# Small indoor delivery robot

## Who needs it, and why
Factories, warehouses and restaurants pay staff to walk small loads between fixed points. They want a small self-driving robot to do it. They run and repair their robots themselves, so downtime and spares count as much as price.

## Goals
- Carry 30 kg on a flat deck, or tow a 60 kg trolley.
- Drive at 0.5 m/s.
- Cross 5 mm sills with 30 kg aboard, and slopes of 1.1 degrees.
- Run 8 hours on a charge from a 24 V supply, at an average draw of 66 W.
- A flat battery costs under 2 minutes, without tools.
- A worn tyre is changed on site in 30 minutes with hand tools.

## Limits
- No wider than 500 mm, no longer than 550 mm; deck no higher than 350 mm.
- Turns round within a 700 mm aisle.
- Under 35 kg, so that two people can lift it.
- Indoors, on dry, smooth floors.

## Safety and guidance
- Finds its way by floor tape or by a map.
- Detects obstacles ahead and at both sides.
- Stops by itself before a downward stair, at full speed with 30 kg aboard.
- The emergency stop still works after any single electrical fault. The robot will be assessed to ISO 3691-4.

## Must fit
- Customers' aluminium framing, which needs M6 threads in pairs 20 mm apart.
- Charger, Ethernet, USB-C power, an outside stop switch, and 24 V with signals for accessories.

## Business
- 200 robots a year.
- Parts and assembly: no more than 4,500 euros a robot.
- We are an ordinary machine builder. In house or nearby we have casting, welding, moulding, machining, printing, sheet metal, extrusion, forming, coating and board assembly.

The designer's answer:

## What sills and slopes ask of the wheels
The robot should weigh about 27.5 kg, so it moves 57.5 kg loaded and 117.5 kg with a trolley as well. With 2% rolling resistance, the slope takes 117.5 × 9.81 × (0.019 + 0.02) = 45 N.

The sill sets the wheel size. I assume a friction of 0.4. A 125 mm wheel needs 0.43 to climb 5 mm; a 200 mm wheel needs 0.33. I take a bought 200 x 50 solid tyre, which cannot go flat.

## Turning in a 700 mm aisle
Two driven wheels turn the robot on the spot, if they stand at its middle. An axle 150 mm further back would let the front corners sweep about 860 mm. With the axle in the middle, the 450 mm square body sweeps 616 mm. Four 75 mm castors hold up the corners.

## Keeping both tyres on the floor
Six wheels on a rigid frame would lose drive in the first hollow. Sprung drive wheels are the usual answer, but the tyres need about 295 N when loaded, and a spring set for that would lift the 270 N empty robot off its castors.

Instead, each drive wheel shares a rocker with a front castor. The pivot lies 50 mm ahead of the axle and 80 mm behind the trailing castor's contact, so the tyre takes 80/130 of the pivot's load, whatever that load is. A centred 30 kg adds 294 × 180/230 × 80/130 = 142 N to the tyres' estimated 155 N.

The front castors then carry about 155 N and need 0.58 of it, 89 N, to climb the sill. The tyres can push with 0.4 × 295 = 118 N.

The pivot is only 60 mm high. At rated torque the tyres push with 80 N, which takes 80 × 60/130 = 37 N off the empty robot's front castors, estimated to carry 65 N. At axle height it would take 62 N.

The rockers are milled from 25 mm aluminium, and one piece serves both sides. They swing on plastic bushes on a 16 mm steel shaft through both inner walls. The tyre's load acts 107 mm outside the wall and the castor's 61 mm: 148 × 0.107 + 78 × 0.061 = 20.6 N m, or 51 MPa. Rubber washers 3 mm thick end the travel, once a front castor stands on a sill of 13 mm or a tyre on one of 10 mm.

## A motor inside each wheel
Towing up the slope takes 45 × 0.1 / 2 = 2.3 N m a wheel. The tyre's own climb takes 148 N × 31 mm = 4.6 N m for a moment. A gearmotor would have to fit the 48 mm between rocker and wall, and would add gears that wear.

A gearless outer-rotor motor kit, 120 mm across, fits inside the tyre and gives 4 N m rated and 11 N m peak. Its stator sits on a fixed steel shaft; its magnets sit in a turned aluminium cup that also carries the tyre. Two 6808 bearings, rated 3.4 kN, carry about 150 N.

## A battery bay as the backbone
Eight hours at 66 W is 528 Wh. To give that when aged to 80%, a battery needs 528 / 0.8 = 660 Wh. I take a 24 V, 30 Ah cartridge of 720 Wh: 42 cells of 5 Ah, 21 mm across and 70 mm high, stand in it in six rows of seven. They weigh 2.9 of its 3.8 kg. Charging it in place at 4 A would take over seven hours, so it must come out. It slides in from the rear between acetal rails with 1 mm of play a side, onto a blind-mate socket. An off-centre pin admits it one way only.

The bay's walls are the frame: a 3 mm steel base plate and two 2 mm steel walls, 160 mm apart. Bent aluminium brackets carry the corners. A welded frame would need a jig, and a bent corner would scrap all of it; here a bracket unscrews. The upper and deck plates are aluminium to save weight high up.

## A deck that leaves a view
A scanner on the deck would stand in the load's way. I raise the deck on four 32 mm posts and put the laser scanner below it, in a 30 mm slot. Each front post hides about 10 degrees. A hump behind the scanner houses the antennas, at the price of about 100 degrees of view to the rear. A camera in the floor follows tape, and five range sensors watch low obstacles ahead and at the sides.

The deck is 5 mm aluminium under a formed, studded cover. Four metal pads bear on the plate and bring eight M6 threads within reach of the customer's framing. Where there is no framing, a cross of bent aluminium sheet on these threads carries a 30 litre trunk, and its four upturned ends hold the trunk at the middle.

## Skins for 200 a year
Moulds for covers 450 mm wide would weigh heavily on 200 robots a year and the 4,500 euro aim. The top, deck, front and rear covers are therefore formed from ABS sheet and routed; the side covers are flat routed sheet. Forming needs draft and round edges on the top and deck covers, and thins their walls.

Only the front panel and the rear grip are moulded, as they need bosses that sheet cannot give. Small pieces such as the dial and sensor holders are printed in nylon, without tools.

## Stopping before a stair
A cliff sensor at each corner looks 30 degrees down and sees the floor 145 mm before the front castor reaches it. At rated torque the loaded robot stops in 57.5 × 0.5² / (2 × 80) = 90 mm, plus about 15 mm for one reading.

For the emergency stop, two relays in series feed both motors. Each has its own contact in the button and its own pole in the outside-stop socket, so either relay alone cuts both drives. A dropped relay also lays the motors on a brake resistor.

## Leads past moving parts
Phase wires and encoder lead run through the shaft's 12 mm bore, then in a slack loop to a motor board on the wall beside the wheel. Other leads cross the walls in grommets. The leads of the outer front sensors leave upward, because the castors swing close behind them.

## Building and repairing it
The base plate takes computer, camera and battery socket, then the walls. Pivot shaft, rockers and corner brackets follow, then the board tray, motors, upper plate, front panel, deck and covers. The hitch follows the covers, as the rear one comes in from behind, below its final place. The battery, its door and the load cross come last.

A side cover is held by two pins and two screws. Behind it, six screws free the hub cover, and the tyre comes off with the motor still on its rocker. The power and control boards slide out to the rear on a tray. The battery door has two captive thumb screws.

## Check against the brief
**Size, turning and mass:** met, at 450 mm wide, 493 mm long with the grip, 300 mm high, 616 mm turning and 27.5 kg.

**Payload:** met only with the load's centre no more than about 80 mm ahead of the deck's middle, an estimate to be tested. Further forward, the body nods onto its rubber stops; in a stop at rated torque, a load centred 150 mm above the deck makes it do so from about 25 mm. Moving the pivot forward would cost grip on the sill. The load cross therefore keeps the trunk within 7 mm of the middle, for the sills too. It must be filled evenly, and any other load needs framing that holds it as closely. The nod itself is still too large: the 3 mm washers allow 4.5 degrees, which lifts the rear castors 18 mm. Thicker ones must limit it, and their thickness has to be worked out together with the travel that sills and hollows need. The model doesn't have them, and they hold up its release.

**Speed, slope and towing:** slope and pull are met by calculation, and so is speed without a trolley: at 11 N m for 5 A, the wheels' 5 rad/s takes 11 / 5 × 5 = 11 V of the 24 V. With a trolley 0.5 m/s is missed, as stairs hold it to 0.3 m/s. Either the cliff sensors must see about 225 mm ahead, or the buyer must be asked whether 0.3 m/s will do. A drawbar on the deck's framing would pull 300 mm above the floor. A 5 mm steel plate under the base plate takes it at about 42 mm instead, with a 10 mm pin, and ends below the grip; this is to be tested. The trolley is unhitched before the battery comes out. Standing on the slope is missed: there is no holding brake, and only 2% rolling resistance holds the robot on the 1.9% slope. Both drive wheels need spring-applied brakes, and room for them has to be found. The model has neither these brakes nor the hitch's switch, which is named under stairs; both hold up its release.

**Sills:** met by calculation with a centred 30 kg, to be tested. With the load 50 mm behind the middle, the rear castors need 0.58 × 178 = 103 N, which is all that the tyres can grip; further back it fails. With a trolley as well, hardly any grip is left.

**Run time:** met by calculation, with 720 / 66 = 10.9 hours from a new battery and 8.7 from one aged to 80%. It is to be tested with the wheels' brakes, which need current to stay off: the aged battery leaves them 576 / 8 − 66 = 6 W, so each must stay off on 3 W, or the battery must grow.

**Battery and tyre changes:** to be timed. A motor change is slower, as its plugs do not pass the shaft and must be refitted.

**Stairs:** 105 mm against 145 mm, or 117 mm if the body has nodded, to be tested. Towing 60 kg as well would need 184 mm before any reading time, so the controller's limit with a trolley is 0.3 m/s. An empty deck is the worst case: braking with 52 N takes 52 × 60/130 = 24 N off the tyres' 155 N, and the rest grips with 0.4 × 131 = 52 N. The robot then stops in 87.5 × 0.3² / (2 × 52) = 76 mm, plus 9 mm for one reading. With a trolley the need is still missed, as the controller cannot tell that one is hitched. A switch in the hitch, and a way for its lead past the battery, have to be worked out.

**Obstacles and guidance:** full cover ahead and at the sides isn't shown. The scanner passes over anything lower than about 240 mm, and each side has one low sensor, near the front corner. Their fields have to be drawn, and sensors added where gaps remain. Camera and scanner serve tape and map; finding the way by either is to be tested. Reversing is nearly blind, and the battery door leaves room for range sensors only at its sides, where they would miss what stands close behind the middle. The controller therefore never reverses by itself. It stops 100 mm short of an obstacle, turns on the spot, for which the corners need 308 − 225 = 83 mm, and drives off forward. The turn also swings the rear corners up to 83 mm into the blind area, where someone may have followed, so the corners move at no more than 0.1 m/s; this is to be tested. With a trolley it must wait for help instead, which it can do only once the hitch's switch tells it of one. It reverses only while someone holds a front button down, at 0.1 m/s and without a trolley.

**Emergency stop and ISO 3691-4:** two channels cut the drives, but the brake resistor is single. If it fails open, the robot coasts 0.5² / (2 × 0.02 × 9.81) = 0.64 m on the level and hardly slows down the slope. The need is missed until the spring-applied brakes drop with either relay. The standard also wants people detected by a safety-rated system, which these sensors are not; a safety scanner or bumper must be fitted in. Assessment is to come.

**Framing and ports:** met, with eight M6 threads in pairs 20 mm apart and every port asked for. The load cross unscrews to make way for framing. Supplies switched by a relay would tell an accessory little and the robot nothing. Four supplies and their return leave two of the socket's seven pins, which carry an input and an output of the control board.

**Dry floors:** met; the bearings' own seals are the only ones.

**Cost:** not costed; parts and assembly have to be priced against the 4,500 euros before release. Formed covers, only two moulded pieces, flat laser-cut plates and one rocker for both sides, without springs, serve it.

design.py (build123d, millimetres) builds the pieces and their assembly, and ends with product, the parts list, where each made piece names the folder of its shop programs. Its other words: bodies: what moves as one, the first standing still; joins: how the copies of a body hold; joints: a tree, each at 0 in the pose drawn; holds_by: the pair that keeps a setting, or hand, or load; stops: copies that meet at the end of a range; rolls: how it runs on the floor; cables: drawn only; order: each copy with the way it comes from, and how far; show: about six seconds of the product at work; along: threaded on before the wire is fixed; carries: the load of its use; yearly: how many are made in a year; spec: the ratings, loads, sizes and flows of such a product; drives: what moves each axis; tools: tool points with their payload. Part 1 of 4:

FILE: design.py
import functools
import math

from build123d import *


# Body
HALF = 225  # half the width and half the length
CORNER_R = 25
COVER_T = 3
SKIRT_LOW = 42
SKIRT_TOP = 215
SEAM_Y = 198
SEAM_GAP = 0.6
INSIDE = HALF - COVER_T
VEE_HALF = 132  # the front cover's cut: flanks at 45 degrees and a round bottom
VEE_R = 116
VEE_LIP_R = 12
WINDOW_L, WINDOW_H, WINDOW_Z = 14, 8, 75
WINDOW_X = 162
WINDOW_Y = -183
PANE, PANE_GAP = (11.6, 7.6, 1), 0.3  # the window of a range sensor, and the air between it and the chip
STOP_Y, STOP_Z = -157, 137
POCKET_W, POCKET_R, POCKET_FLOOR_W, POCKET_DEEP, POCKET_T, POCKET_LIP_R = 70, 18, 56, 42, 2.5, 2
POCKET_FOOT, POCKET_FOOT_X, POCKET_SCREWS = (56, 36), 198, (20, 20)  # the screws' heads lie above the tyre's foremost point

# Top cover
RIM_TOP = 224
RIM_R = 7
FORMED_T, STRETCHED_T, WELL_T = 2.5, 2.1, 2.75  # what forming leaves of the sheet: on flats, on the hump's walls, in the wells
DRAFT = 3
HUMP_HALF, HUMP_FRONT, HUMP_TOP, HUMP_R, HUMP_DRAFT = 209, 75, 250, 7, 5
WELL_X, WELL_YS, WELL_D, WELL_FLOOR_D = 136, (-122, 45), 22, 14
SCANNER_Y = -85
SCANNER_HOLE = (120, 110, 12)
POST_X, POST_Y, POST_D = 172, 160, 32
SPEAKER_Y = 150
DECK_LEAD, DECK_LEAD_D = (-120, 130), 14  # it passes the lead's plug

# Front panel
PANEL_HALF = 141
PANEL_BACK = -180
PANEL_TILT = 20
PANEL_TOP_Y = -190  # where the tilted face meets the top
PANEL_T = 3
PANEL_RIM = 4
COVE_R, COVE_HALF = PANEL_T / 2, 92  # inside, along the top of the flat face
MOULD_DRAFT = 1
FACE_R, FACE_FLANK, FACE_LOW = 70, 58, 140  # outline of the flat middle of the scoop
BUTTON_X, BUTTON_DOWN = 60, 17  # "down" runs from the top edge along the tilted face
DISPLAY_DOWN, DISPLAY_L, DISPLAY_H = 21, 66, 24
LENS_T, LENS_SEAT = 1.5, 3
DIAL_DOWN, DIAL_D, DIAL_H, DIAL_WELL_D, DIAL_WELL = 70, 31, 12.5, 35, 7
EAR_X, EAR_Y, EAR_END, EAR_W, EAR_T, EAR_KNEE = 115, -163, -156, 18, 3, -172
EDGE_DRAFT = 2
PROP_DOWN, PROP_D, PROP_BORE = 45, 9, 4
GRUB_L, GRUB_Z, DIAL_LIFT = 10, 8, 4  # the dial's set screw
ENCODER_H, ENCODER_SEAT = 6.5, DIAL_WELL + 2.5
DIAL_BOSS = ENCODER_SEAT + ENCODER_H
OLED_HOLES = (76, 16)
DIAL_BOARD, DIAL_BOARD_Y, DIAL_SCREWS = (56, 38), 8, 48

# Deck
DECK_LOW, DECK_TOP, DECK_EDGE_R = 254, 299, 5
STUD_D, STUD_TOP_D, STUD_H, STUD_PITCH, STUD_ROWS = 17, 12, 1.2, 32, 13
RECESS_AT, RECESS_D, RECESS_DEEP = 140, 42, 1.5
MOUNT_APART = 20  # eight M6 threads for the user's framing
MOUNT_D, MOUNT_BOSS, MOUNT_PLAY = 35, (32, 12), 0.6  # a metal pad in each recess, whose boss reaches through the cover
DECK_T = 2.4  # what forming leaves of the sheet
LOAD_CROSS_W, LOAD_CROSS_T, LOAD_CROSS_H, LOAD_CROSS_X = 40, 4, 30, 162  # its arms' width and thickness, the height of their upturned ends, and the ends' outer faces from the middle
LOAD_WINDOW_AT, LOAD_WINDOW = 74, (84, 24)  # an opening in each arm saves weight
GRIP_HALF, GRIP_L, GRIP_H = 150, 43, 37
GRIP_Z = DECK_TOP - GRIP_H / 2
GRIP_SCREW_X, GRIP_SCREW_Z, GRIP_BOSS_D, GRIP_SEAT_Y = 100, GRIP_Z, 17.5, 216
GRIP_SLEEVE_D, GRIP_SLEEVE_HEAD = 11, (13, 1.5)

# Cargo box
BOX_AT = (0, 0)
BOX_FOOT, BOX_WAIST, BOX_MOUTH = (155, 151, 35), (161, 157, 35), (168, 164, 35)  # half length, half width, corner
BOX_BAND = 7
BOX_WAIST_Z, BOX_H, BOX_T = 128, 298, 2.5
BOX_BAY = 162  # the hollow under each handle
LID_LOW, LID_LEDGE, LID_TOP, LID_BAND_H, LID_BAND_W = 260, 305, 365, 4, 196
LID_RIM, LID_DOME, LID_CROWN = (199, 194, 60), (180, 175, 48), (156, 151, 36)
HANDLE_AT, HANDLE_W, HANDLE_LOW, HANDLE_H, HANDLE_T = 187, 152, 274, 78, 18
LATCH_W, LATCH_LIP = 126, (8, 96, 2.5)
BOX_RIB, BOX_RIB_Y, BOX_RIBS_APART = (8, 2.5, 56), 104, 20

# Frame
SHEET = 2  # thickness and inner bend radius of bent sheet
BRACKET_T = 4  # the same for the corner brackets, which take the castors' knocks
BASE_Z, BASE_T = 44, 3
BASE_BREAK = 0.3  # hands lift the robot by the base plate: its outline and openings are chamfered so much on both faces
FLOOR = BASE_Z + BASE_T
BAY = 80  # from the middle to each inner wall
WALL_X = BAY + SHEET
FRAME_HALF, BASE_HALF = 216, 220
WING_X, WING_FRONT, WING_REAR = 158, 10, 84
PLATE_T, PLATE_HALF = 3, INSIDE - 0.5  # it backs the top edges of the white covers
PLATE_Z = SKIRT_TOP - PLATE_T
WALL_FRONT, WALL_REAR, LIP = -186, 219, 22
FOOT_X, FOOT_YS, FOOT_FRONT, FOOT_REAR = 68, (-108, -30, 80, 190), -122, 205
SWIVEL_ROOM_R, SWIVEL_ROOM_TOP = 68, 72  # base plate and walls are cut back where the front castors swing inboard
LIP_X, TOP_Y, TOP_LIP_L = 94, 70, 340
WEB_Y, SHELF_IN = 108, 94  # corner brackets; the tyres swing between their webs
STRAP_X, STRAP_W = 173, 62
BRACKET_YS, BRACKET_Z = (128, 168), 116
UPRIGHT_X, UPRIGHT_Y, UPRIGHT_D = 154, 204, 16
HITCH_W, HITCH_T, HITCH_FRONT, HITCH_REAR = 64, 5, 176, 262  # under the base plate, between the rails' nuts
HITCH_HOLES, HITCH_HOLES_Y, HITCH_EYE_Y, HITCH_EYE_D = (50, 24), 197, 246, 10.5
GROMMET_Y, GROMMET_Z, GROMMET_D = 70, 188, 20
BLOCK_L, BLOCK_W, BLOCK_T, BLOCK_HOLE = 25, 21, 10, 13  # blocks bonded inside the white covers
BLOCK_SUNK, BLOCK_PLAY, RELIEF_D = 1, 0.2, 3  # each stands in a pocket with relieved corners
BLOCK_HOLE_D, PIN_L = 5, 16  # the hole grips a grooved pin, or passes an M4 screw
CABLE_CLIP_X = 90
BLOCK_AT = INSIDE - BLOCK_HOLE
LOW_BLOCK_X, HIGH_BLOCK_X, BLOCK_Y = 120, 176, 135
DECK_PLATE_T, DECK_PLATE_HALF = 5, 210
DECK_PLATE_Z = DECK_TOP - DECK_T - DECK_PLATE_T
ANCHOR_Y, ANCHOR_L, ANCHOR_LEG, ANCHOR_T, ANCHOR_SCREW = 212, 240, 30, 4, (60, 194)

# Battery bay
BATTERY_W, BATTERY_L, BATTERY_H, BATTERY_FRONT = 143, 250, 94, -37
RAIL_L, RAIL_W, RAIL_T, RAIL_Y, RAIL_SCREWS, RAIL_RAMP = 230, 20, 7.5, 95, 160, 30  # 1 of play at each side of the battery
RAIL_X, RAIL_Z = 42, 75
KEY_PIN, KEY_PIN_D, KEY_PIN_L, BATTERY_GROOVE = (26, 170), 8.7, 16, (14, 8)  # off the middle, so that the battery enters one way only
BLADE, BLADES_APART = (2, 8), 14
SOCKET_Z, SOCKET_NOSE, SOCKET_FLANGE, SOCKET_SCREWS, SOCKET_FOOT = 125, (30, 14), 3, 42, (20, -68)
DOOR_HALF, DOOR_LOW, DOOR_TOP, DOOR_SCREW_Z, DOOR_PIN_Z, PAD_T = 104, 54, 150, 108, 136, 8
RETAINER_D = 8  # the hole for a captive screw
PORT_TOP, PORT_Z, PORT_SCREW_ZS = 196, 176, (164, 184)
OPENING_TOP = PORT_TOP + 1  # the port panel comes out through the rear cover, and the blade fuses stand behind it
PORT_X = {"charge": -64, "ethernet": -41, "switch": -13, "user": 17, "stop": 41, "usb": 64}
SWITCH_CUT, ETHERNET_CUT, USB_CUT = (28.5, 22), (16, 19), (14, 8)
TRAY_Z, TRAY_FRONT, TRAY_REAR, TRAY_PLAY = 150, -66, 180, 0.2
TRAY_STUD_Y, TRAY_SCREW_Y, TRAY_SCREW_Z = -54, 168, 165

# Castors
CASTOR_X, CASTOR_Y = 150, 155  # the front ones lie in line with the swing arms
CASTOR_D, CASTOR_W, CASTOR_TRAIL = 75, 25, 25
CASTOR_H, CASTOR_T, STEM_D, STEM_L = 95, 2.5, 10, 15

# Wheel motor; its z runs outward from the swing arm's face
TYRE_D, TYRE_W, TYRE_Z, TYRE_CELLS, CELL_R = 200, 50, 9, 18, 81
HUB_D = 140
BEAD_STRETCH, BEAD_SQUEEZE = 1.5, 0.5  # on the radius, and at each flange: they hold some 60 N m
AXLE_Z = TYRE_D / 2
RIM_D, RIM_Z, RIM_END, FLANGE_T = 132, 13, 55, 3
RING_D, GAP_D, STATOR_D, STATOR_BORE, STACK_Z, STACK_L, SLOTS, POLES = 120, 108, 107, 44, 21, 22, 36, 40
SHAFT_D, SHAFT_L, SHAFT_BORE, SPIGOT_D, SPIGOT_L = 40, 57, 12, 16, 4
BEARING_D, BEARING_W, BEARING_ZS, BEARING_LIP = 52, 7, (5, 44), 48.5  # 6808
BOLT_R, HUB_SCREW_R, HUB_SCREWS = 13, 63, 6
WIRE_D, WIRE_Z, WIRE_HOLE = 1.8, 17.5, 8  # the three phase wires, and their way out of the shaft
KEY_W, KEY_L, KEY_SUNK = 5, 16, 3  # DIN 6885
CAP_IN, CAP_OUT = 61, 64  # the cover's end wall, clear of the read head's screws
MAGNET_Z = 60.5  # the encoder magnet's face

# Suspension: each swing arm is a rocker that carries a drive wheel and a front castor
ARM_X, ARM_T = 155, 25
ARM_MIDDLE = ARM_X - ARM_T / 2
PIVOT_Y, PIVOT_Z = -50, 60  # low, so that a wheel's thrust changes its load little
ARM_HUB_R, ARM_EYE_R, NOSE_END, NOSE_ROOT, NOSE_H = 28, 16, -168, -124, 15
TAIL_END, TAIL_Z, TAIL_H, TAIL_HOLE = 64, 58, 12, 16
SWING = (-4.5, 6)  # degrees: the front castor on a sill of 13 mm, the drive wheel on one of 10
NOSE_PLAY, CROWN_ROOM, NOTCH_TOP = 4, 58, 120  # the opening in each front bracket
PIVOT_D, PIVOT_HALF, BUSH_D, BUSH_L, END_PLAY = 16, 160, 18, 12, 0.4
BUFFER_Y, BUFFER_D, BUFFER_T, BUFFER_TOP, GUIDE_D = 48, 24, 3, 83.5, 12

# Boards: length, width and the places of their plugs
BOARD_T, BOARD_EDGE, BOARD_LIFT = 1.6, 5, 6
POWER_BOARD, POWER_Y = (140, 120), 113
POWER_PLUGS = {"charge": (-62, 40), "switch": (-13, 50), "user": (16, 52), "stop": (35, 52), "usb": (51, 52), "battery": (-34, 28), "left motor": (-62, 6), "right motor": (-62, -10),
               "button": (-62, -32), "brake": (-31, -50), "control": (14, -52), "computer": (48, -50)}
CONTROL_BOARD, CONTROL_Y = (120, 80), -8
CONTROL_PLUGS = {"power": (14, 33), "speaker": (38, 33), "lights": (-38, 33), "right motor": (-53, -6), "left motor": (53, -6), "computer": (20, -33), "panel": (-17, -33), "sensors": (-40, -33),
                 "front right cliff": (-53, -20), "front left cliff": (53, -20), "rear right cliff": (-53, 12), "rear left cliff": (53, 12)}
MOTOR_BOARD, MOTOR_BOARD_Z = (84, 64), 160
MOTOR_PLUGS = {"power": (0, 25), "link": (-24, 25), "phases": (11, -25), "encoder": (-23, -26)}
DIAL_PLUGS = {"control": (-9, 22), "display": (13, 22), "right": (-17, 13), "left": (17, 13)}
COMPUTER_X, COMPUTER_Y, COMPUTER_HOLES = -25, -128, (58, 49)
JACK_X, USB_YS, USB_Z, RJ45_Y, RJ45_Z, PLUG_L = 53.5, (-19, -1), 13.5, 18, 8.5, 28  # the computer's sockets, and how far their plugs stand out
RESISTOR_AT, RESISTOR_HOLES, RESISTOR_L = (-80, 140), (39.7, 21.4), 50  # the brake resistor, on the left wall
CAMERA_Y, CAMERA_HOLES, CAMERA_LIFT = -190, 28, 22
SCANNER_D, SCANNER_H, SCANNER_HOLES = 76, 35, 40
SPEAKER_CUT, SPEAKER_HOLES = 37, 33
ANTENNA_X = 70
CLIFF_AT, CLIFF_DOWN, CLIFF_OUT = (208, 209, 44), 30, 30  # a cliff sensor's chip, and how it looks under the skirt
CLIFF_BACK, CLIFF_SCREWS, CLIFF_LEAD_D, CLIFF_BUSH_D = 12, 21, 9, 12  # its leg's screws, and the bush for its lead, which places the leg in the bracket
HOLDER, SENSOR_HOLES = (26, 14, 6), 18
CHIP_H, SENSOR_T, SENSOR_H = 1.6, 1.2, 4.5
SENSOR_SOCKETS = (10, 8)  # on a range sensor's back, for plugs from behind or from the side
STRIP_L, STRIP_AT, STRIP_Y = 300, 199, -50
EC11_PINS = [(-2.5, -7.5), (0, -7.5), (2.5, -7.5), (-2.5, 7), (2.5, 7)]
EC11_LEGS, EC11_SLOT = [(-5.6, 0), (5.6, 0)], (2.8, 1.5)

# Holes for screws and for self-clinching nuts and standoffs
CLEAR = {3: 3.4, 4: 4.5, 5: 5.5, 6: 6.6}
CLINCH = {3: 4.2, 4: 5.4, 5: 6.4, 6: 8.7}
STANDOFF_D = 4.2

UP, DOWN = (Align.CENTER, Align.CENTER, Align.MIN), (Align.CENTER, Align.CENTER, Align.MAX)
SIDES = (-1, 1)  # right, left
CORNERS = [(side, end) for end in SIDES for side in SIDES]  # front right, front left, rear right, rear left


def grid(dx, dy, x=0, y=0):
    """The four corners of a rectangle about x, y."""
    return [(x + a * dx / 2, y + b * dy / 2) for a, b in CORNERS]


def ring_of(radius, count, start=0):
    return [(radius * math.cos(a), radius * math.sin(a)) for a in (math.radians(start + 360 * k / count) for k in range(count))]


def board_holes(size, x=0, y=0):
    return grid(size[0] - 2 * BOARD_EDGE, size[1] - 2 * BOARD_EDGE, x, y)


def circles(plane, *patterns):
    """A sketch of round holes; each pattern is a diameter and its places."""
    with BuildSketch(plane) as sketch:
        for diameter, places in patterns:
            with Locations(*places):
                Circle(diameter / 2)
    return sketch.sketch


def flange(edge, out, toward, length, leg, thick=SHEET):
    """A right-angle bend and its leg. edge: the middle of the sheet's edge, on the inside of the bend; leg: its height over that face."""
    with BuildPart() as bent:
        with BuildSketch(Plane(edge, out, Vector(out).cross(Vector(toward)))):
            with Locations((0, thick)):
                Circle(2 * thick)
                Circle(thick, mode=Mode.SUBTRACT)
                Rectangle(2 * thick, 2 * thick, align=(Align.MIN, Align.MAX), mode=Mode.INTERSECT)
            with Locations((thick, thick)):
                Rectangle(thick, leg - thick, align=(Align.MIN, Align.MIN))
        extrude(amount=length / 2, both=True)
        fillet(bent.edges().filter_by(Axis(edge, out)).sort_by(Axis(edge, toward))[-2:], 3)
    return bent.part


def section(profile):
    """Half the section of a turned piece. Each point is (diameter, z), or (diameter, z, chamfer)."""
    with BuildSketch(Plane.XZ) as half:
        Polygon(*[(d / 2, z) for d, z, *_ in profile], align=None)
        for d, z, *edge in profile:
            if edge:
                chamfer(half.vertices().sort_by_distance((d / 2, z, 0))[0], edge[0])
    return half.sketch


def turned(profile):
    with BuildPart() as piece:
        revolve(section(profile), Axis.Z)
    return piece.part


def mirrored(piece):
    with BuildPart() as other:
        add(piece)
        mirror(about=Plane.YZ, mode=Mode.REPLACE)
    return other.part


# ---------------------------------------------------------------- covers


def vee(plane, radius, low, flank=45, top=240):
    """A V with a round bottom at the height low, drawn on an upright plane."""
    a = math.radians(flank)
    x, z = radius * math.sin(a), low + radius * (1 - math.cos(a))
    far = x + (top - z) / math.tan(a)
    with BuildSketch(plane) as outline:
        with BuildLine():
            ThreePointArc((-x, z), (0, low), (x, z))
            Polyline((x, z), (far, top), (-far, top), (-x, z))
        make_face()
    return outline.sketch


VEE_LOW = SKIRT_TOP - VEE_HALF + VEE_R * (math.sqrt(2) - 1)
FRONT = Plane.XZ.offset(HALF)
PANEL = Plane((0, PANEL_TOP_Y, RIM_TOP), (1, 0, 0), (0, -math.cos(math.radians(PANEL_TILT)), math.sin(math.radians(PANEL_TILT))))


def front_cut(play):
    """What the front cover leaves free for the panel: the V, and all above the cover's edge."""
    with BuildSketch(FRONT) as cut:
        add(vee(Plane.XY, VEE_R + play, VEE_LOW - play))
        with Locations((0, SKIRT_TOP - play)):
            Rectangle(2 * HALF + 20, 40, align=(Align.CENTER, Align.MIN))
        fillet(cut.vertices().filter_by(lambda v: abs(v.Y - SKIRT_TOP + play) < 0.01 and abs(v.X) < HALF), VEE_LIP_R - play)
    return cut.sketch


def end_cover_blank():
    """A strip that is bent round both corners at the front."""
    with BuildSketch(Plane.XY.offset(SKIRT_LOW)) as plan:
        RectangleRounded(2 * HALF, 2 * HALF, CORNER_R)
        RectangleRounded(2 * INSIDE, 2 * INSIDE, CORNER_R - COVER_T, mode=Mode.SUBTRACT)
        with Locations((0, -SEAM_Y)):
            Rectangle(3 * HALF, HALF, align=(Align.CENTER, Align.MAX), mode=Mode.INTERSECT)
    return plan.sketch


BLOCK_ZS = (CASTOR_H - BLOCK_T / 2, PLATE_Z - BRACKET_T - BLOCK_T / 2)
END_BLOCKS = [(side * x, z) for x, z in zip((LOW_BLOCK_X, HIGH_BLOCK_X), BLOCK_ZS) for side in SIDES]
SIDE_BLOCKS = [(side * BLOCK_Y, z) for z in BLOCK_ZS for side in SIDES]
BLOCK_POCKET = (BLOCK_L + BLOCK_PLAY, BLOCK_T + BLOCK_PLAY)
RELIEFS = grid(BLOCK_POCKET[0] - 2, BLOCK_POCKET[1] - 2)
WINDOWS = [(x, WINDOW_Z) for x in (-WINDOW_X, 0, WINDOW_X)]


def block_pockets(plane, places):
    with BuildSketch(plane) as pockets:
        with Locations(*places):
            Rectangle(*BLOCK_POCKET)
            with Locations(*RELIEFS):
                Circle(RELIEF_D / 2)
    return pockets.sketch


def make_front_cover():
    with BuildPart() as cover:
        extrude(end_cover_blank(), SKIRT_TOP - SKIRT_LOW)
        extrude(front_cut(SEAM_GAP / 2), -CORNER_R - 5, mode=Mode.SUBTRACT)
        with BuildSketch(FRONT):
            with Locations(*WINDOWS):
                SlotOverall(WINDOW_L, WINDOW_H)
        extrude(amount=-COVER_T, mode=Mode.SUBTRACT)
        extrude(block_pockets(Plane.XZ.offset(INSIDE), END_BLOCKS), BLOCK_SUNK, mode=Mode.SUBTRACT)
    return cover.part


def rear_opening():  # for the battery door and the ports, with a notch for the hitch
    with BuildSketch(FRONT) as opening:
        with Locations((0, DOOR_LOW - 1)):
            RectangleRounded(2 * DOOR_HALF + 2, OPENING_TOP - DOOR_LOW + 1, 4, align=(Align.CENTER, Align.MIN))
        with Locations((0, SKIRT_LOW)):
            Rectangle(HITCH_W + 2, 2 * (BASE_Z - SKIRT_LOW + 1))
    return opening.sketch


def make_rear_cover():
    with BuildPart() as cover:
        extrude(end_cover_blank(), SKIRT_TOP - SKIRT_LOW - SEAM_GAP / 2)
        extrude(rear_opening(), -COVER_T, mode=Mode.SUBTRACT)
        extrude(block_pockets(Plane.XZ.offset(INSIDE), END_BLOCKS), BLOCK_SUNK, mode=Mode.SUBTRACT)
    return cover.part


SIDE_COVER = (2 * (SEAM_Y - SEAM_GAP), SKIRT_TOP - SKIRT_LOW - SEAM_GAP / 2)


def side_cover(side):
    """Its inner face lies on x = 0. The right one has the mouth of the stop button's pocket."""
    with BuildPart() as cover:
        with BuildSketch(Plane.YZ):
            with Locations((0, SKIRT_LOW)):
                Rectangle(*SIDE_COVER, align=(Align.CENTER, Align.MIN))
            with Locations((WINDOW_Y, WINDOW_Z)):
                SlotOverall(WINDOW_L, WINDOW_H, mode=Mode.SUBTRACT)
            if side < 0:
                with Locations((STOP_Y, STOP_Z)):
                    RectangleRounded(POCKET_W, POCKET_W, POCKET_R, mode=Mode.SUBTRACT)
        extrude(amount=side * COVER_T)
        if side < 0:
            fillet(cover.faces().sort_by(Axis.X)[0].inner_wires().sort_by(SortBy.LENGTH)[-1].edges(), POCKET_LIP_R)
        extrude(block_pockets(Plane.YZ, SIDE_BLOCKS), side * BLOCK_SUNK, mode=Mode.SUBTRACT)
    return cover.part


def make_right_cover():
    return side_cover(-1)


def make_left_cover():
    return side_cover(1)


def make_cover_block():
    with BuildPart() as block:
        with BuildSketch():
            with Locations((0, -BLOCK_HOLE - BLOCK_SUNK)):
                Rectangle(BLOCK_L, BLOCK_W + BLOCK_SUNK, align=(Align.CENTER, Align.MIN))
            Circle(BLOCK_HOLE_D / 2, mode=Mode.SUBTRACT)
        extrude(amount=BLOCK_T)
    return block.part


PANE_Z = HOLDER[2] - CHIP_H - PANE_GAP - PANE[2]
SENSOR_SCREWS = [(side * SENSOR_HOLES / 2, 0) for side in SIDES]


def make_sensor_holder():
    """Its collar fills the cover's slot and places it. The window lies on a ledge close before the chip"""
    with BuildPart() as holder:
        with BuildSketch():
            RectangleRounded(*HOLDER[:2], 3)
            with Locations(*SENSOR_SCREWS):
                Circle(0.85, mode=Mode.SUBTRACT)
        extrude(amount=HOLDER[2])
        with BuildSketch():
            SlotOverall(WINDOW_L - 0.5, WINDOW_H - 0.5)
        extrude(amount=0.5 - COVER_T)
        with BuildSketch():
            SlotOverall(WINDOW_L - 2.5, WINDOW_H - 2.5)
        extrude(amount=HOLDER[2], both=True, mode=Mode.SUBTRACT)
        with BuildSketch(Plane.XY.offset(PANE_Z)):
            RectangleRounded(PANE[0] + 0.5, PANE[1] + 0.5, 1.25)
        extrude(amount=HOLDER[2], mode=Mode.SUBTRACT)
    return holder.part


def make_sensor_window():
    with BuildPart() as window:
        with BuildSketch():
            RectangleRounded(*PANE[:2], 1)
        extrude(amount=PANE[2])
    return window.part


CLIFF_SENSOR = Rot(90 - CLIFF_DOWN, 0, 0) * Pos(0, 0, CHIP_H)
CLIFF_LEG_H = CASTOR_H - CLIFF_AT[2]
CLIFF_HOLES = [(side * CLIFF_SCREWS / 2, -CLIFF_BACK) for side in SIDES]


def make_cliff_leg():
    """It hangs under a corner bracket. The chip lies at the origin and looks toward +y"""
    seat = Plane(CLIFF_SENSOR).offset(SENSOR_T)
    with BuildPart() as leg:
        with BuildSketch(seat):
            RectangleRounded(HOLDER[0], HOLDER[1] - 2, 2)
        extrude(amount=HOLDER[2])
        with BuildSketch(Plane.XY.offset(CLIFF_LEG_H)):
            with Locations((0, -CLIFF_BACK)):
                SlotCenterToCenter(CLIFF_SCREWS, 8)
                Circle(CLIFF_BUSH_D / 2 + 1)
                Rectangle(14, CLIFF_BACK + 1, align=(Align.CENTER, Align.MIN))
        extrude(amount=-8)
        extrude(circles(Plane.XY.offset(CLIFF_LEG_H), (CLIFF_BUSH_D - 0.5, [(0, -CLIFF_BACK)])), BRACKET_T + 1)
        with BuildSketch(Plane.YZ):
            Polygon((1, CLIFF_LEG_H), (1, 7), (0, 6), (-5, 8), (-6, 12), (-6, CLIFF_LEG_H), align=None)
        extrude(amount=7, both=True)
        with BuildSketch(seat):
            Rectangle(11, 9)
            with Locations(*SENSOR_SCREWS):
                Circle(0.85)
        extrude(amount=2 * HOLDER[2], mode=Mode.SUBTRACT)
        extrude(circles(Plane.XY.offset(CLIFF_LEG_H), (2.2, CLIFF_HOLES), (CLIFF_LEAD_D, [(0, -CLIFF_BACK)])), 8, both=True, mode=Mode.SUBTRACT)
    return leg.part


def cliff_leg_at(side, end):
    return Pos(side * CLIFF_AT[0], end * CLIFF_AT[1], CLIFF_AT[2]) * Rot(0, 0, 90 - end * (90 + side * CLIFF_OUT))


WELLS = [(side * WELL_X, y) for side in (-1, 1) for y in WELL_YS]
POSTS = [(side * POST_X, end * POST_Y) for end in (-1, 1) for side in (-1, 1)]


def top_cover_form(under, low=SKIRT_TOP):
    """The top cover as a solid, from low up to a depth under its skin."""
    half = HALF - under + (SKIRT_TOP - low) * math.tan(math.radians(DRAFT))
    wall, floor = (STRETCHED_T, 0) if under else (0, WELL_T)
    with BuildPart() as form:
        with BuildSketch(Plane.XY.offset(low)):
            RectangleRounded(2 * half, 2 * half, CORNER_R + half - HALF)
        extrude(amount=RIM_TOP - under - low, taper=DRAFT)
        fillet(form.edges().group_by(Axis.Z)[-1], RIM_R - under)
        with BuildSketch(Plane.XY.offset(RIM_TOP - under)):
            with Locations((0, (HUMP_FRONT + HUMP_HALF) / 2)):
                RectangleRounded(2 * (HUMP_HALF - wall), HUMP_HALF - HUMP_FRONT - 2 * wall, CORNER_R - wall)
        extrude(amount=HUMP_TOP - RIM_TOP, taper=HUMP_DRAFT)
        fillet(form.edges().group_by(Axis.Z)[-1], HUMP_R - 1.3 * under)
        fillet(form.faces().filter_by(Plane.XY).sort_by(Axis.Z)[1].inner_wires()[0].edges(), 2 + under)
        with Locations(*[(x, y, SKIRT_TOP + floor) for x, y in WELLS]):  # screw wells that stand on the upper plate
            Cone(WELL_FLOOR_D / 2 + under / 2, WELL_D / 2 + under / 2, RIM_TOP - under - SKIRT_TOP - floor, align=UP, mode=Mode.SUBTRACT)
        fillet(form.edges(Select.LAST).filter_by(GeomType.CIRCLE).group_by(Axis.Z)[-1], 4 - under)
    return form.part


SOUND_HOLES = [(x, SPEAKER_Y + y) for x, y in [(0, 0), *ring_of(12, 6)]]


def make_top_cover():
    with BuildPart() as cover:
        add(top_cover_form(0))
        add(top_cover_form(FORMED_T, SKIRT_TOP - 5), mode=Mode.SUBTRACT)
        with BuildSketch(Plane.XY.offset(SKIRT_TOP - 1)):
            with Locations((0, SCANNER_Y)):
                RectangleRounded(*SCANNER_HOLE)
            with Locations((0, PANEL_BACK + SEAM_GAP / 2)):
                RectangleRounded(2 * PANEL_HALF + SEAM_GAP, 80, 5, align=(Align.CENTER, Align.MAX))
            with Locations(*POSTS):
                Circle(POST_D / 2 + 1)
            with Locations(*WELLS, *SOUND_HOLES):
                Circle(2.5)
            with Locations(DECK_LEAD):
                Circle(DECK_LEAD_D / 2)
        extrude(amount=HUMP_TOP - SKIRT_TOP + 2, mode=Mode.SUBTRACT)
    return cover.part


@functools.cache
def scoop():
    """The hollow of the front panel: it leaves the rim steeply and runs out into the tilted face."""
    sections = []
    for inward, deep in ((0, -0.02), (0.3, 0.5), (0.62, 0.84), (1, 1)):
        mix = lambda rim, face, share=inward: rim + (face - rim) * share
        tilt = math.atan(deep * math.tan(math.radians(PANEL_TILT)))
        plane = Plane((0, mix(-HALF, PANEL_TOP_Y, deep) - RIM_TOP * math.tan(tilt) - (deep < 0) * 2, 0), (1, 0, 0), (0, -math.cos(tilt), math.sin(tilt)))
        sections.append(vee(plane, mix(VEE_R - PANEL_RIM, FACE_R), mix(VEE_LOW + PANEL_RIM, FACE_LOW) / math.cos(tilt), mix(45, FACE_FLANK), 240 / math.cos(tilt)))
    with BuildPart() as hollow:
        loft(sections)
    return hollow.part


def drafted(diameter, length, narrowing=1):
    """A boss, or the core of a hole, that goes down from z = 0."""
    with BuildPart() as boss:
        Cone(diameter / 2 - narrowing * length * math.tan(math.radians(MOULD_DRAFT)), diameter / 2, length, align=DOWN)
    return boss.part


def panel_block(under=0, low=VEE_LOW - 5, back=PANEL_BACK, half=PANEL_HALF):
    """The panel's side view, with the rounded edge of the top cover, at a depth under its skin."""
    with BuildPart() as block:
        with BuildSketch(Plane.YZ):
            Polygon((under - HALF, low), (back, low), (back, RIM_TOP - under), (under - HALF, RIM_TOP - under), align=None)
            fillet(vertices().group_by(Axis.Y)[-1].sort_by(Axis.X)[0], RIM_R - under)
        extrude(amount=half, both=True)
    return block.part


def panel_hollows():
    """The scoop, with the dial's well and the seat of the display's lens."""
    with BuildPart() as hollows:
        add(scoop())
        with Locations(PANEL.offset(1)):
            with Locations((0, -DIAL_DOWN)):
                add(drafted(DIAL_WELL_D, DIAL_WELL + 1))
            with Locations((0, -DISPLAY_DOWN)):
                Box(DISPLAY_L, DISPLAY_H, LENS_SEAT + 1, align=DOWN)
    return hollows.part


def between_edges(half):
    """What lies between two side edges that have draft from the top down."""
    with BuildPart() as room:
        with BuildSketch(FRONT):
            with Locations((0, RIM_TOP)):
                Trapezoid(2 * half, RIM_TOP - VEE_LOW + 5, 90 - EDGE_DRAFT, rotation=180, align=(Align.CENTER, Align.MIN))
        extrude(amount=-HALF)
    return room.part


def panel_ear():  # it slopes down under the top cover and lies on the upper plate
    under, foot = RIM_TOP - PANEL_T, SKIRT_TOP + EAR_T
    root = EAR_KNEE - (under + 1 - SKIRT_TOP) / math.tan(math.radians(PANEL_TILT - MOULD_DRAFT))
    tip = EAR_END + EAR_T * math.tan(math.radians(PANEL_TILT))  # the end lies parallel to the tilted face; the left ear takes the gate there
    with BuildPart() as ear:
        with BuildSketch(Plane.YZ):
            Polygon((EAR_KNEE, SKIRT_TOP), (EAR_END, SKIRT_TOP), (tip, foot), (EAR_KNEE, foot), (PANEL_BACK, under), (PANEL_BACK, under + 1), (root, under + 1), align=None)
        extrude(amount=EAR_W / 2, both=True)
        add(between_edges(EAR_W / 2), mode=Mode.INTERSECT)
        with BuildSketch(Plane.XY.offset(SKIRT_TOP)):
            with Locations((0, EAR_END)):
                SlotCenterToCenter(2 * (EAR_END - EAR_Y), CLEAR[4], rotation=90)
        extrude(amount=EAR_T, mode=Mode.SUBTRACT)
    return ear.part


def panel_cove():
    """The round in the inside corner between the tilted face and the top."""
    corner = lambda under: Vector(PANEL_TOP_Y + under * math.tan(math.radians(45 - PANEL_TILT / 2)), RIM_TOP - under)
    inside, down = corner(PANEL_T), Vector(-PANEL.y_dir.Y, -PANEL.y_dir.Z)
    with BuildPart() as cove:
        with BuildSketch(Plane.YZ):
            Polygon(inside, inside + Vector(COVE_R, 0), corner(PANEL_T / 2), inside + COVE_R * down, align=None)
            fillet(vertices().sort_by_distance(inside)[0], COVE_R)
        extrude(amount=COVE_HALF, both=True)
    return cove.part


def panel_props():
    """Two tubes that bear on the front edges of the inner walls when the dial or a button is pushed."""
    with BuildPart() as props:
        with Locations(PANEL.offset(14)), Locations((0, -PROP_DOWN)), GridLocations(BAY + WALL_X, 0, 2, 1):
            add(drafted(PROP_D, 40, 0.6))
            add(drafted(PROP_BORE, 40, -0.6), mode=Mode.SUBTRACT)
        split(bisect_by=Plane.XZ.offset(-WALL_FRONT))
    return props.part


def make_front_panel():
    with BuildPart() as panel:
        add(panel_block())
        add(between_edges(PANEL_HALF), mode=Mode.INTERSECT)
        fillet(panel.faces().sort_by(Axis.Y)[-1].edges().sort_by(SortBy.LENGTH)[:2], 5)
        extrude(front_cut(0), -HALF, mode=Mode.INTERSECT)
        with BuildPart(mode=Mode.SUBTRACT):  # hollow from behind
            add(panel_block(PANEL_T, back=0, half=HALF))
            add(scoop().moved(Location(-PANEL_T * PANEL.z_dir)), mode=Mode.SUBTRACT)
        add(panel_cove())
        with GridLocations(2 * EAR_X, 0, 2, 1):
            add(panel_ear())
        add(panel_props())
        with Locations(PANEL.offset(1 - PANEL_T)):  # behind the face
            with Locations((0, -DIAL_DOWN)):
                add(drafted(DIAL_WELL_D + 4, ENCODER_SEAT - PANEL_T + 1))
                with GridLocations(DIAL_SCREWS, 0, 2, 1):
                    add(drafted(6.5, DIAL_BOSS - PANEL_T + 1))
                    with Locations((0, 0, -3)):
                        add(drafted(2.1, DIAL_BOSS - PANEL_T, -0.6), mode=Mode.SUBTRACT)
            with Locations((0, -DISPLAY_DOWN)):
                Box(DISPLAY_L + 4, DISPLAY_H + 4, 3, align=DOWN)
                with GridLocations(*OLED_HOLES, 2, 2):
                    add(drafted(4.8, 6))
                    add(drafted(1.6, 7, -0.6), mode=Mode.SUBTRACT)
        add(panel_hollows(), mode=Mode.SUBTRACT)
        with Locations(PANEL):
            with Locations((0, -DIAL_DOWN)):
                Cylinder(3.6, 30, mode=Mode.SUBTRACT)
            with Locations((0, -DISPLAY_DOWN)):
                Box(DISPLAY_L - 6, DISPLAY_H - 6, 20, mode=Mode.SUBTRACT)
            with Locations((-BUTTON_X, -BUTTON_DOWN), (BUTTON_X, -BUTTON_DOWN)):
                Cylinder(11.2, 10, mode=Mode.SUBTRACT)
    return panel.part


def make_display_lens():
    with BuildPart() as lens:
        Box(DISPLAY_L - 0.4, DISPLAY_H - 0.4, LENS_T, align=UP)
    return lens.part


def make_dial():
    with BuildPart() as dial:
        Cylinder(DIAL_D / 2, DIAL_H, align=UP)
        fillet(dial.edges().group_by(Axis.Z)[-1], 1.5)
        with PolarLocations(DIAL_D / 2 + 4.8, 8):  # finger flutes
            Cylinder(6, DIAL_H, align=UP, mode=Mode.SUBTRACT)
        Cylinder(6.5, 3.5, align=UP, mode=Mode.SUBTRACT)  # room for the encoder's nut and bush
        Cylinder(3.8, 4.5, align=UP, mode=Mode.SUBTRACT)
        Cylinder(3.1, DIAL_H - 1.5, align=UP, mode=Mode.SUBTRACT)  # the 6 mm flatted shaft of an EC11 encoder
        with Locations(Plane((0, 0, GRUB_Z), z_dir=(0, 1, 0))):  # for the set screw
            Cylinder(1.25, DIAL_D, align=UP, mode=Mode.SUBTRACT)
            with Locations((0, 0, GRUB_L)):
                Cylinder(1.6, DIAL_D, align=UP, mode=Mode.SUBTRACT)
    return dial.part


def make_stop_pocket():
    """Its mouth lies on z = 0 behind the side cover; its x runs to the robot's front."""
    sole = Plane((STOP_Y + WEB_Y + BRACKET_T, 0, POCKET_FOOT_X - INSIDE), (0, 1, 0), (1, 0, 0))
    with BuildPart() as pocket:
        for grow, mode in ((POCKET_T, Mode.ADD), (0, Mode.SUBTRACT)):
            with BuildPart(mode=mode) as cup:
                with BuildSketch():
                    RectangleRounded(POCKET_W + 2 * grow, POCKET_W + 2 * grow, POCKET_R + grow)
                extrude(amount=-POCKET_DEEP - grow, taper=math.degrees(math.atan((POCKET_W - POCKET_FLOOR_W) / 2 / POCKET_DEEP)))
                fillet(cup.edges().group_by(Axis.Z)[0], 4 + grow)
            if grow:
                with BuildSketch(sole):  # a foot as wide as the pocket's floor, against the corner bracket
                    RectangleRounded(*POCKET_FOOT, 5)
                extrude(amount=36)
        extrude(circles(sole, (5, grid(*POCKET_SCREWS))), 9, mode=Mode.SUBTRACT)
        Cylinder(11.2, 3 * POCKET_DEEP, mode=Mode.SUBTRACT)  # 22 mm button
    return pocket.part


# ---------------------------------------------------------------- deck

RECESSES = [(RECESS_AT, 0), (0, RECESS_AT), (-RECESS_AT, 0), (0, -RECESS_AT)]
MOUNT_PADS = [Pos(x, y) * Rot(0, 0, 90 * (y == 0)) for x, y in RECESSES]
PAD_HOLES = [(side * MOUNT_APART / 2, 0) for side in SIDES]
MOUNTS = [tuple((pad * Pos(*hole)).position)[:2] for pad in MOUNT_PADS for hole in PAD_HOLES]
STUDS = [p for rows in (STUD_ROWS, STUD_ROWS - 1) for p in GridLocations(STUD_PITCH, STUD_PITCH, rows, rows)
         if all(math.dist((p.position.X, p.position.Y), c) > (RECESS_D + STUD_D) / 2 + 1.5 for c in RECESSES)]


def deck_cover_form(under, low=DECK_LOW):
    """The deck cover as a solid, from low up to a depth under its skin."""
    half = HALF - under + (DECK_LOW - low) * math.tan(math.radians(DRAFT))
    with BuildPart() as form:
        with BuildSketch(Plane.XY.offset(low)):
            RectangleRounded(2 * half, 2 * half, CORNER_R + half - HALF)
        extrude(amount=DECK_TOP - under - low, taper=DRAFT)
        fillet(form.edges().group_by(Axis.Z)[-1], DECK_EDGE_R - under)
        with Locations((0, 0, DECK_TOP - under)):
            with Locations(*STUDS):
                Cone(STUD_D / 2 - under / 5, STUD_TOP_D / 2 - under / 5, STUD_H, align=UP)
            with Locations(*RECESSES):
                Cone(RECESS_D / 2 - 2 * RECESS_DEEP + under / 4, RECESS_D / 2 + under / 4, RECESS_DEEP, align=DOWN, mode=Mode.SUBTRACT)
    return form.part


def make_deck_cover():
    with BuildPart() as cover:
        add(deck_cover_form(0))
        add(deck_cover_form(DECK_T, DECK_LOW - 5), mode=Mode.SUBTRACT)
        with BuildSketch(Plane.XY.offset(DECK_TOP)):
            with Locations(*MOUNT_PADS):
                SlotOverall(MOUNT_BOSS[0] + MOUNT_PLAY, MOUNT_BOSS[1] + MOUNT_PLAY)
        extrude(amount=-10, mode=Mode.SUBTRACT)
        with BuildSketch(Plane.XZ.offset(-HALF - 5)):  # for the grip's bosses
            with Locations((-GRIP_SCREW_X, GRIP_SCREW_Z), (GRIP_SCREW_X, GRIP_SCREW_Z)):
                Circle(GRIP_BOSS_D / 2 + 1)
        extrude(amount=15, mode=Mode.SUBTRACT)
    return cover.part


MOUNT_T = RECESS_DEEP + STUD_H


def make_mounting_pad():
    """The user's framing stands on it, level with the studs. Its boss bears on the deck plate, and its rim holds the cover down."""
    with BuildPart() as pad:
        Cylinder(MOUNT_D / 2, MOUNT_T, align=DOWN)
        chamfer(pad.edges().group_by(Axis.Z)[-1], 0.5)
        with BuildSketch():
            SlotOverall(*MOUNT_BOSS)
        extrude(amount=-MOUNT_T - DECK_T)
        CounterSinkHole(CLEAR[4] / 2, SUNK_HEADS[4][0] / 2, counter_sink_angle=90)
        with Locations(*PAD_HOLES):
            Hole(CLEAR[6] / 2)
    return pad.part


def make_load_cross():
    """A bent sheet on the four mounting pads. The trunk stands on it, between its upturned ends."""
    flat = LOAD_CROSS_X - 2 * LOAD_CROSS_T
    upturned = flange((flat, 0, LOAD_CROSS_T), (1, 0, 0), (0, 0, 1), LOAD_CROSS_W, LOAD_CROSS_H, LOAD_CROSS_T)
    with BuildPart() as cross:
        with BuildSketch():
            Rectangle(2 * flat, LOAD_CROSS_W)
            Rectangle(LOAD_CROSS_W, 2 * flat)
            fillet(vertices().sort_by_distance((0, 0, 0))[:4], 8)
            with PolarLocations(LOAD_WINDOW_AT, 4):
                SlotOverall(*LOAD_WINDOW, mode=Mode.SUBTRACT)
        extrude(amount=LOAD_CROSS_T)
        with PolarLocations(0, 4):
            add(upturned)
        with Locations((0, 0, LOAD_CROSS_T)), Locations(*MOUNTS):
            CounterSinkHole(CLEAR[6] / 2, SUNK_HEADS[6][0] / 2, counter_sink_angle=90)
    return cross.part


GRIP_BOSSES = [Plane((side * GRIP_SCREW_X, 0, GRIP_SCREW_Z), z_dir=(0, 1, 0)) for side in SIDES]


def grip_form(under):
    """The grip as a solid, at a depth under its skin."""
    with BuildPart() as form:
        with BuildSketch(Plane.XZ.offset(-HALF)):
            with Locations((0, GRIP_Z)):
                Rectangle(2 * (GRIP_HALF - under), GRIP_H - 2 * under)
        extrude(amount=under - GRIP_L, taper=MOULD_DRAFT)
        fillet(form.edges().group_by(Axis.Y)[-1].sort_by(SortBy.LENGTH)[:2], CORNER_R - under)
        for face in (form.faces().sort_by(Axis.Z)[k] for k in (0, -1)):
            fillet(face.edges().sort_by(Axis.Y)[1:], DECK_EDGE_R - under)
    return form.part


def grip_counterbores():
    deep = HALF + GRIP_L + 1 - GRIP_SEAT_Y
    return [boss.offset(GRIP_SEAT_Y + deep) * drafted(GRIP_SLEEVE_HEAD[0] + 1.6, deep, 0.6) for boss in GRIP_BOSSES]


def make_rear_grip():
    with BuildPart() as grip:
        add(grip_form(0))
        add(grip_form(COVER_T), mode=Mode.SUBTRACT)  # open toward the deck
        root = HALF + GRIP_L - 1
        with Locations(*[boss.offset(root) for boss in GRIP_BOSSES]):
            add(drafted(GRIP_BOSS_D + 1.2, root - ANCHOR_Y, 0.6))
        add(grip_counterbores(), mode=Mode.SUBTRACT)
        with Locations(*[boss.offset(GRIP_SEAT_Y) for boss in GRIP_BOSSES]):
            add(drafted(GRIP_SLEEVE_D + 0.1, 5, -1), mode=Mode.SUBTRACT)  # a steel sleeve takes the screw's clamping force
    return grip.part


# ---------------------------------------------------------------- the load: a bought trunk


def tapered(*levels, under=0):
    """A body through rounded rectangles, each (z, (half length, half width, corner))."""
    with BuildPart() as body:
        for z, (a, b, r) in levels:
            with BuildSketch(Plane.XY.offset(z)):
                RectangleRounded(2 * (a - under), 2 * (b - under), r - under)
        loft(ruled=True)
    return body.part


def make_box_tub():
    with BuildPart() as tub:
        add(tapered((0, BOX_FOOT), (BOX_H, BOX_MOUTH)))
        fillet(tub.edges().group_by(Axis.Z)[0], 9)
        with BuildPart():  # the upper band, which stops short of the handles
            add(tapered((BOX_WAIST_Z, BOX_WAIST), (BOX_H, BOX_MOUTH), under=-BOX_BAND))
            Box(500, BOX_BAY, 2 * BOX_H, mode=Mode.SUBTRACT)
        with Locations((0, 0, BOX_H)):
            with GridLocations(2 * BOX_MOUTH[0] + 22, 0, 2, 1):  # ledges that the handles clamp the lid to
                with Locations((0, 0, -6)):
                    Box(32, LATCH_W, 17, align=DOWN)
            with Locations((0, 0, -23)), GridLocations(2 * BOX_MOUTH[0] + 54 + LATCH_LIP[0], 0, 2, 1):  # a finger lip on each
                Box(*LATCH_LIP, align=UP)
            with GridLocations(2 * (BOX_MOUTH[0] + BOX_BAND) + BOX_RIB[0] - 6, 2 * BOX_RIB_Y, 2, 2), GridLocations(0, BOX_RIBS_APART, 1, 2):  # pairs of ribs under the rim
                Box(BOX_RIB[0] + 6, *BOX_RIB[1:], align=DOWN)
        add(tapered((BOX_T, BOX_FOOT), (BOX_H, BOX_MOUTH), under=BOX_T + 1), mode=Mode.SUBTRACT)
        with BuildPart(mode=Mode.SUBTRACT):
            add(tapered((BOX_WAIST_Z + BOX_T, BOX_WAIST), (BOX_H, BOX_MOUTH), under=BOX_T - BOX_BAND))
            Box(500, BOX_BAY + 2 * BOX_T, 2 * BOX_H, mode=Mode.SUBTRACT)
    return tub.part


def make_box_lid():
    ledge = (LID_RIM[0] - 4, LID_RIM[1] - 4, LID_RIM[2] - 4)
    with BuildPart() as lid:
        with BuildPart() as rim:
            add(tapered((LID_LOW, LID_RIM), (LID_LEDGE, ledge)))
            fillet(rim.edges().group_by(Axis.Z)[-1], 7)
        with BuildPart() as dome:
            add(tapered((LID_LEDGE, LID_DOME), (LID_TOP, LID_CROWN)))
            fillet(dome.edges().group_by(Axis.Z)[-1], 14)
        with BuildPart() as band:  # raised band from handle to handle
            add(tapered((LID_LEDGE, (LID_DOME[0] + 2, LID_BAND_W / 2 + 12, 17)), (LID_TOP + LID_BAND_H, (LID_CROWN[0] + 1, LID_BAND_W / 2, 17))))
            fillet(band.edges().group_by(Axis.Z)[-1], 12)
        add(tapered((LID_LOW, LID_RIM), (BOX_H, ledge), under=BOX_T + 1), mode=Mode.SUBTRACT)
        add(tapered((BOX_H, BOX_MOUTH), (LID_TOP - 6, LID_CROWN), under=3), mode=Mode.SUBTRACT)
        with Locations((0, 0, LID_LOW)), GridLocations(2 * LID_RIM[0], 0, 2, 1):  # a notch for each handle
            Box(2 * (LID_RIM[0] - HANDLE_AT) + HANDLE_T + 1, HANDLE_W + 6, LID_LEDGE - LID_LOW + 12, align=UP, mode=Mode.SUBTRACT)
        with BuildPart() as tongues:
            with Locations((0, 0, BOX_H - 5.5)), GridLocations(2 * HANDLE_AT + 2, 0, 2, 1):
                Box(19, LATCH_W, 10, align=UP)
            fillet(tongues.edges().group_by(Axis.Z)[-1], 4)
    return lid.part

def make_box_handle():
    bar = BOX_H + 4.5 - HANDLE_LOW  # the cross bar bears on the lid's tongue
    with BuildPart() as handle:
        with BuildSketch(Plane.YZ):
            Rectangle(HANDLE_W, HANDLE_H, align=(Align.CENTER, Align.MIN))
            fillet(vertices().group_by(Axis.Y)[-1], 14)
            Rectangle(LATCH_W + 0.4, bar, align=(Align.CENTER, Align.MIN), mode=Mode.SUBTRACT)
            with BuildSketch(Plane.YZ, mode=Mode.PRIVATE) as hand:
                with BuildLine():
                    side, low, high = HANDLE_W / 2 - 9, bar + 9, HANDLE_H - 8
                    Polyline((-side, high), (-side, low), (side, low), (side, high))
                    ThreePointArc((side, high), (0, high - 7), (-side, high))
                make_face()
                fillet(hand.vertices(), 6)
            add(hand.sketch_local, mode=Mode.SUBTRACT)
        extrude(amount=HANDLE_T / 2, both=True)
        fillet(handle.edges().group_by(Axis.X)[0] + handle.edges().group_by(Axis.X)[-1], 2)
    return handle.part


DECK_POCKET_D = RECESS_D + 4
ANCHOR_SCREWS = [(side * ANCHOR_SCREW[0], ANCHOR_SCREW[1]) for side in SIDES]


def make_deck_plate():
    with BuildPart() as plate:
        with BuildSketch():
            RectangleRounded(2 * DECK_PLATE_HALF, 2 * DECK_PLATE_HALF, 16)
            with GridLocations(150, 150, 2, 2):
                RectangleRounded(80, 80, 16, mode=Mode.SUBTRACT)
        extrude(amount=DECK_PLATE_T)
        extrude(circles(Plane.XY, (CLINCH[4], RECESSES), (CLINCH[6], MOUNTS)), DECK_PLATE_T, mode=Mode.SUBTRACT)
        with Locations((0, 0, DECK_PLATE_T)):
            with Locations(*RECESSES):
                Cylinder(DECK_POCKET_D / 2, RECESS_DEEP, align=DOWN, mode=Mode.SUBTRACT)
            with Locations(*POSTS):
                CounterSinkHole(CLEAR[6] / 2, 6.72, counter_sink_angle=90)
            with Locations(*ANCHOR_SCREWS):
                CounterSinkHole(CLEAR[5] / 2, 5.6, counter_sink_angle=90)
    return plate.part


def make_grip_anchor():  # a stock angle under the deck plate
    with BuildPart() as anchor:
        with BuildSketch(Plane.YZ):
            Rectangle(ANCHOR_LEG, ANCHOR_T, align=(Align.MAX, Align.MAX))
            Rectangle(ANCHOR_T, ANCHOR_LEG, align=(Align.MAX, Align.MAX))
        extrude(amount=ANCHOR_L / 2, both=True)
        extrude(circles(Plane.XY, (CLINCH[5], [(x, y - ANCHOR_Y) for x, y in ANCHOR_SCREWS])), -ANCHOR_T, mode=Mode.SUBTRACT)
        extrude(circles(Plane.XZ, (CLINCH[6], [(side * GRIP_SCREW_X, GRIP_SCREW_Z - DECK_PLATE_Z) for side in SIDES])), ANCHOR_T, mode=Mode.SUBTRACT)
    return anchor.part


POST_L = DECK_PLATE_Z - SKIRT_TOP
POST_THREAD, POST_FLATS, POST_FLATS_L = 18, 27, 12  # the flats for a spanner lie behind the deck's edge
POST_PROFILE = [(0, 0), (POST_D, 0, 0.5), (POST_D, POST_L, 0.5), (0, POST_L)]


def make_post():
    with BuildPart() as post:
        revolve(section(POST_PROFILE), Axis.Z)
        with Locations(Pos(0, 0, POST_L), Rot(180, 0, 0)):
            add(tapped(6, 1, POST_THREAD), mode=Mode.SUBTRACT)
        with Locations((0, 0, POST_L)), GridLocations(0, POST_FLATS + POST_D, 1, 2):
            Box(POST_D, POST_D, POST_FLATS_L, align=DOWN, mode=Mode.SUBTRACT)
    return post.part


# ---------------------------------------------------------------- frame

FEET = [(side * FOOT_X, y) for side in SIDES for y in FOOT_YS]
RAIL_YS = (RAIL_Y - RAIL_SCREWS / 2, RAIL_Y + RAIL_SCREWS / 2)
BASE_NUTS = [(side * RAIL_X, y) for side in SIDES for y in RAIL_YS] + [(side * SOCKET_FOOT[0], SOCKET_FOOT[1]) for side in SIDES]
COMPUTER_POSTS = grid(*COMPUTER_HOLES, COMPUTER_X, COMPUTER_Y)
CAMERA_POSTS = grid(CAMERA_HOLES, CAMERA_HOLES, y=CAMERA_Y)
GUIDES = [(side * ARM_MIDDLE, BUFFER_Y) for side in SIDES]
HITCH_SCREWS = grid(*HITCH_HOLES, y=HITCH_HOLES_Y)


def make_base_plate():
    with BuildPart() as plate:
        with BuildSketch():
            Rectangle(2 * WALL_X, 2 * BASE_HALF)
            with Locations((0, WING_FRONT)):
                Rectangle(2 * WING_X, WING_REAR - WING_FRONT, align=(Align.CENTER, Align.MIN))
            with Locations((0, -CASTOR_Y)), PolarLocations(ARM_MIDDLE, 2):  # room for the front castors
                Circle(SWIVEL_ROOM_R, mode=Mode.SUBTRACT)
            fillet(vertices(), 8)
            with Locations((0, CAMERA_Y)):  # the floor camera looks through here
                Circle(12, mode=Mode.SUBTRACT)
            with Locations((0, RAIL_Y)), GridLocations(10, 110, 4, 2):  # air inlets under the battery
                SlotOverall(90, 6, rotation=90, mode=Mode.SUBTRACT)
        extrude(amount=BASE_T)
        extrude(circles(Plane.XY, (CLEAR[5], FEET), (CLINCH[4], BASE_NUTS), (STANDOFF_D, COMPUTER_POSTS + CAMERA_POSTS),
                        (CLEAR[6], GUIDES), (KEY_PIN_D, [KEY_PIN]), (CLINCH[5], HITCH_SCREWS)), BASE_T, mode=Mode.SUBTRACT)
    return plate.part


def make_hitch_plate():
    """Its top lies on z = 0, against the base plate. The pin of a trolley's drawbar drops into the eye."""
    with BuildPart() as hitch:
        with BuildSketch():
            with Locations((0, HITCH_FRONT)):
                Rectangle(HITCH_W, HITCH_REAR - HITCH_FRONT, align=(Align.CENTER, Align.MIN))
            fillet(vertices().group_by(Axis.Y)[-1], 16)
        extrude(amount=-HITCH_T)
        extrude(circles(Plane.XY, (CLEAR[5], HITCH_SCREWS), (HITCH_EYE_D, [(0, HITCH_EYE_Y)])), -HITCH_T, mode=Mode.SUBTRACT)
    return hitch.part


WALL_NUTS = [(end * y, BRACKET_Z) for end in SIDES for y in BRACKET_YS]
RAIL_NUTS = [(y, RAIL_Z) for y in RAIL_YS]
WALL_POSTS = board_holes(MOTOR_BOARD, y=MOTOR_BOARD_Z)
REAR_NUT_ZS = (DOOR_SCREW_Z, *PORT_SCREW_ZS)
RESISTOR_SCREWS = [(RESISTOR_AT[0] + end * RESISTOR_HOLES[0] / 2, RESISTOR_AT[1] - end * RESISTOR_HOLES[1] / 2) for end in SIDES]


def make_left_wall():
    low, high, rear = FLOOR + 2 * SHEET, PLATE_Z - 2 * SHEET, WALL_REAR - 2 * SHEET
    with BuildPart() as wall:
        with BuildSketch(Plane.YZ.offset(BAY)):
            with Locations((WALL_FRONT, low)):
                Rectangle(rear - WALL_FRONT, high - low, align=(Align.MIN, Align.MIN))
            with Locations((FOOT_FRONT, SWIVEL_ROOM_TOP)):  # room for the front castor
                RectangleRounded(2 * CASTOR_D, CASTOR_D, 8, align=(Align.MAX, Align.MAX), mode=Mode.SUBTRACT)
            fillet(vertices().group_by(Axis.X)[0], 4)
            with Locations((-135, 165), (125, 165)):
                RectangleRounded(44, 60, 10, mode=Mode.SUBTRACT)
            with Locations((35, 108)):
                RectangleRounded(130, 30, 10, mode=Mode.SUBTRACT)
        extrude(amount=SHEET)
        add(flange((BAY, (FOOT_FRONT + FOOT_REAR) / 2, low), (0, 0, -1), (-1, 0, 0), FOOT_REAR - FOOT_FRONT, LIP))
        add(flange((WALL_X, 0, high), (0, 0, 1), (1, 0, 0), TOP_LIP_L, LIP))
        add(flange((WALL_X, rear, (low + high) / 2), (0, 1, 0), (1, 0, 0), high - low - 8, LIP))
        extrude(circles(Plane.YZ.offset(BAY), (PIVOT_D + 0.05, [(PIVOT_Y, PIVOT_Z)]), (CLINCH[5], WALL_NUTS), (STANDOFF_D, WALL_POSTS), (CLINCH[4], RAIL_NUTS), (CLINCH[3], RESISTOR_SCREWS),
                        (4, [(TRAY_STUD_Y, TRAY_SCREW_Z)]), (CLEAR[4], [(TRAY_SCREW_Y, TRAY_SCREW_Z)]), (GROMMET_D, [(end * GROMMET_Y, GROMMET_Z) for end in SIDES])), SHEET, mode=Mode.SUBTRACT)
        extrude(circles(Plane.XY.offset(FLOOR), (CLINCH[5], [(FOOT_X, y) for y in FOOT_YS])), SHEET, mode=Mode.SUBTRACT)
        extrude(circles(Plane.XY.offset(PLATE_Z), (CLINCH[5], [(LIP_X, end * TOP_Y) for end in SIDES])), -SHEET, mode=Mode.SUBTRACT)
        extrude(circles(Plane.XZ.offset(-WALL_REAR), (CLINCH[4], [(LIP_X, z) for z in REAR_NUT_ZS]), (4, [(LIP_X, DOOR_PIN_Z)])), SHEET, mode=Mode.SUBTRACT)
    return wall.part


def make_right_wall():
    return mirrored(make_left_wall())


SHELF_Z, STRAP_Z = CASTOR_H + BRACKET_T, PLATE_Z - BRACKET_T
COVER_NUTS = [(LOW_BLOCK_X, BLOCK_AT), (BLOCK_AT, BLOCK_Y)]
POCKET_HOLES = grid(*reversed(POCKET_SCREWS), POCKET_FOOT_X, STOP_Z)
CLIFF_LEAD, *CLIFF_FEET = [tuple((cliff_leg_at(1, 1) * Pos(*place)).position)[:2] for place in [(0, -CLIFF_BACK), *CLIFF_HOLES]]
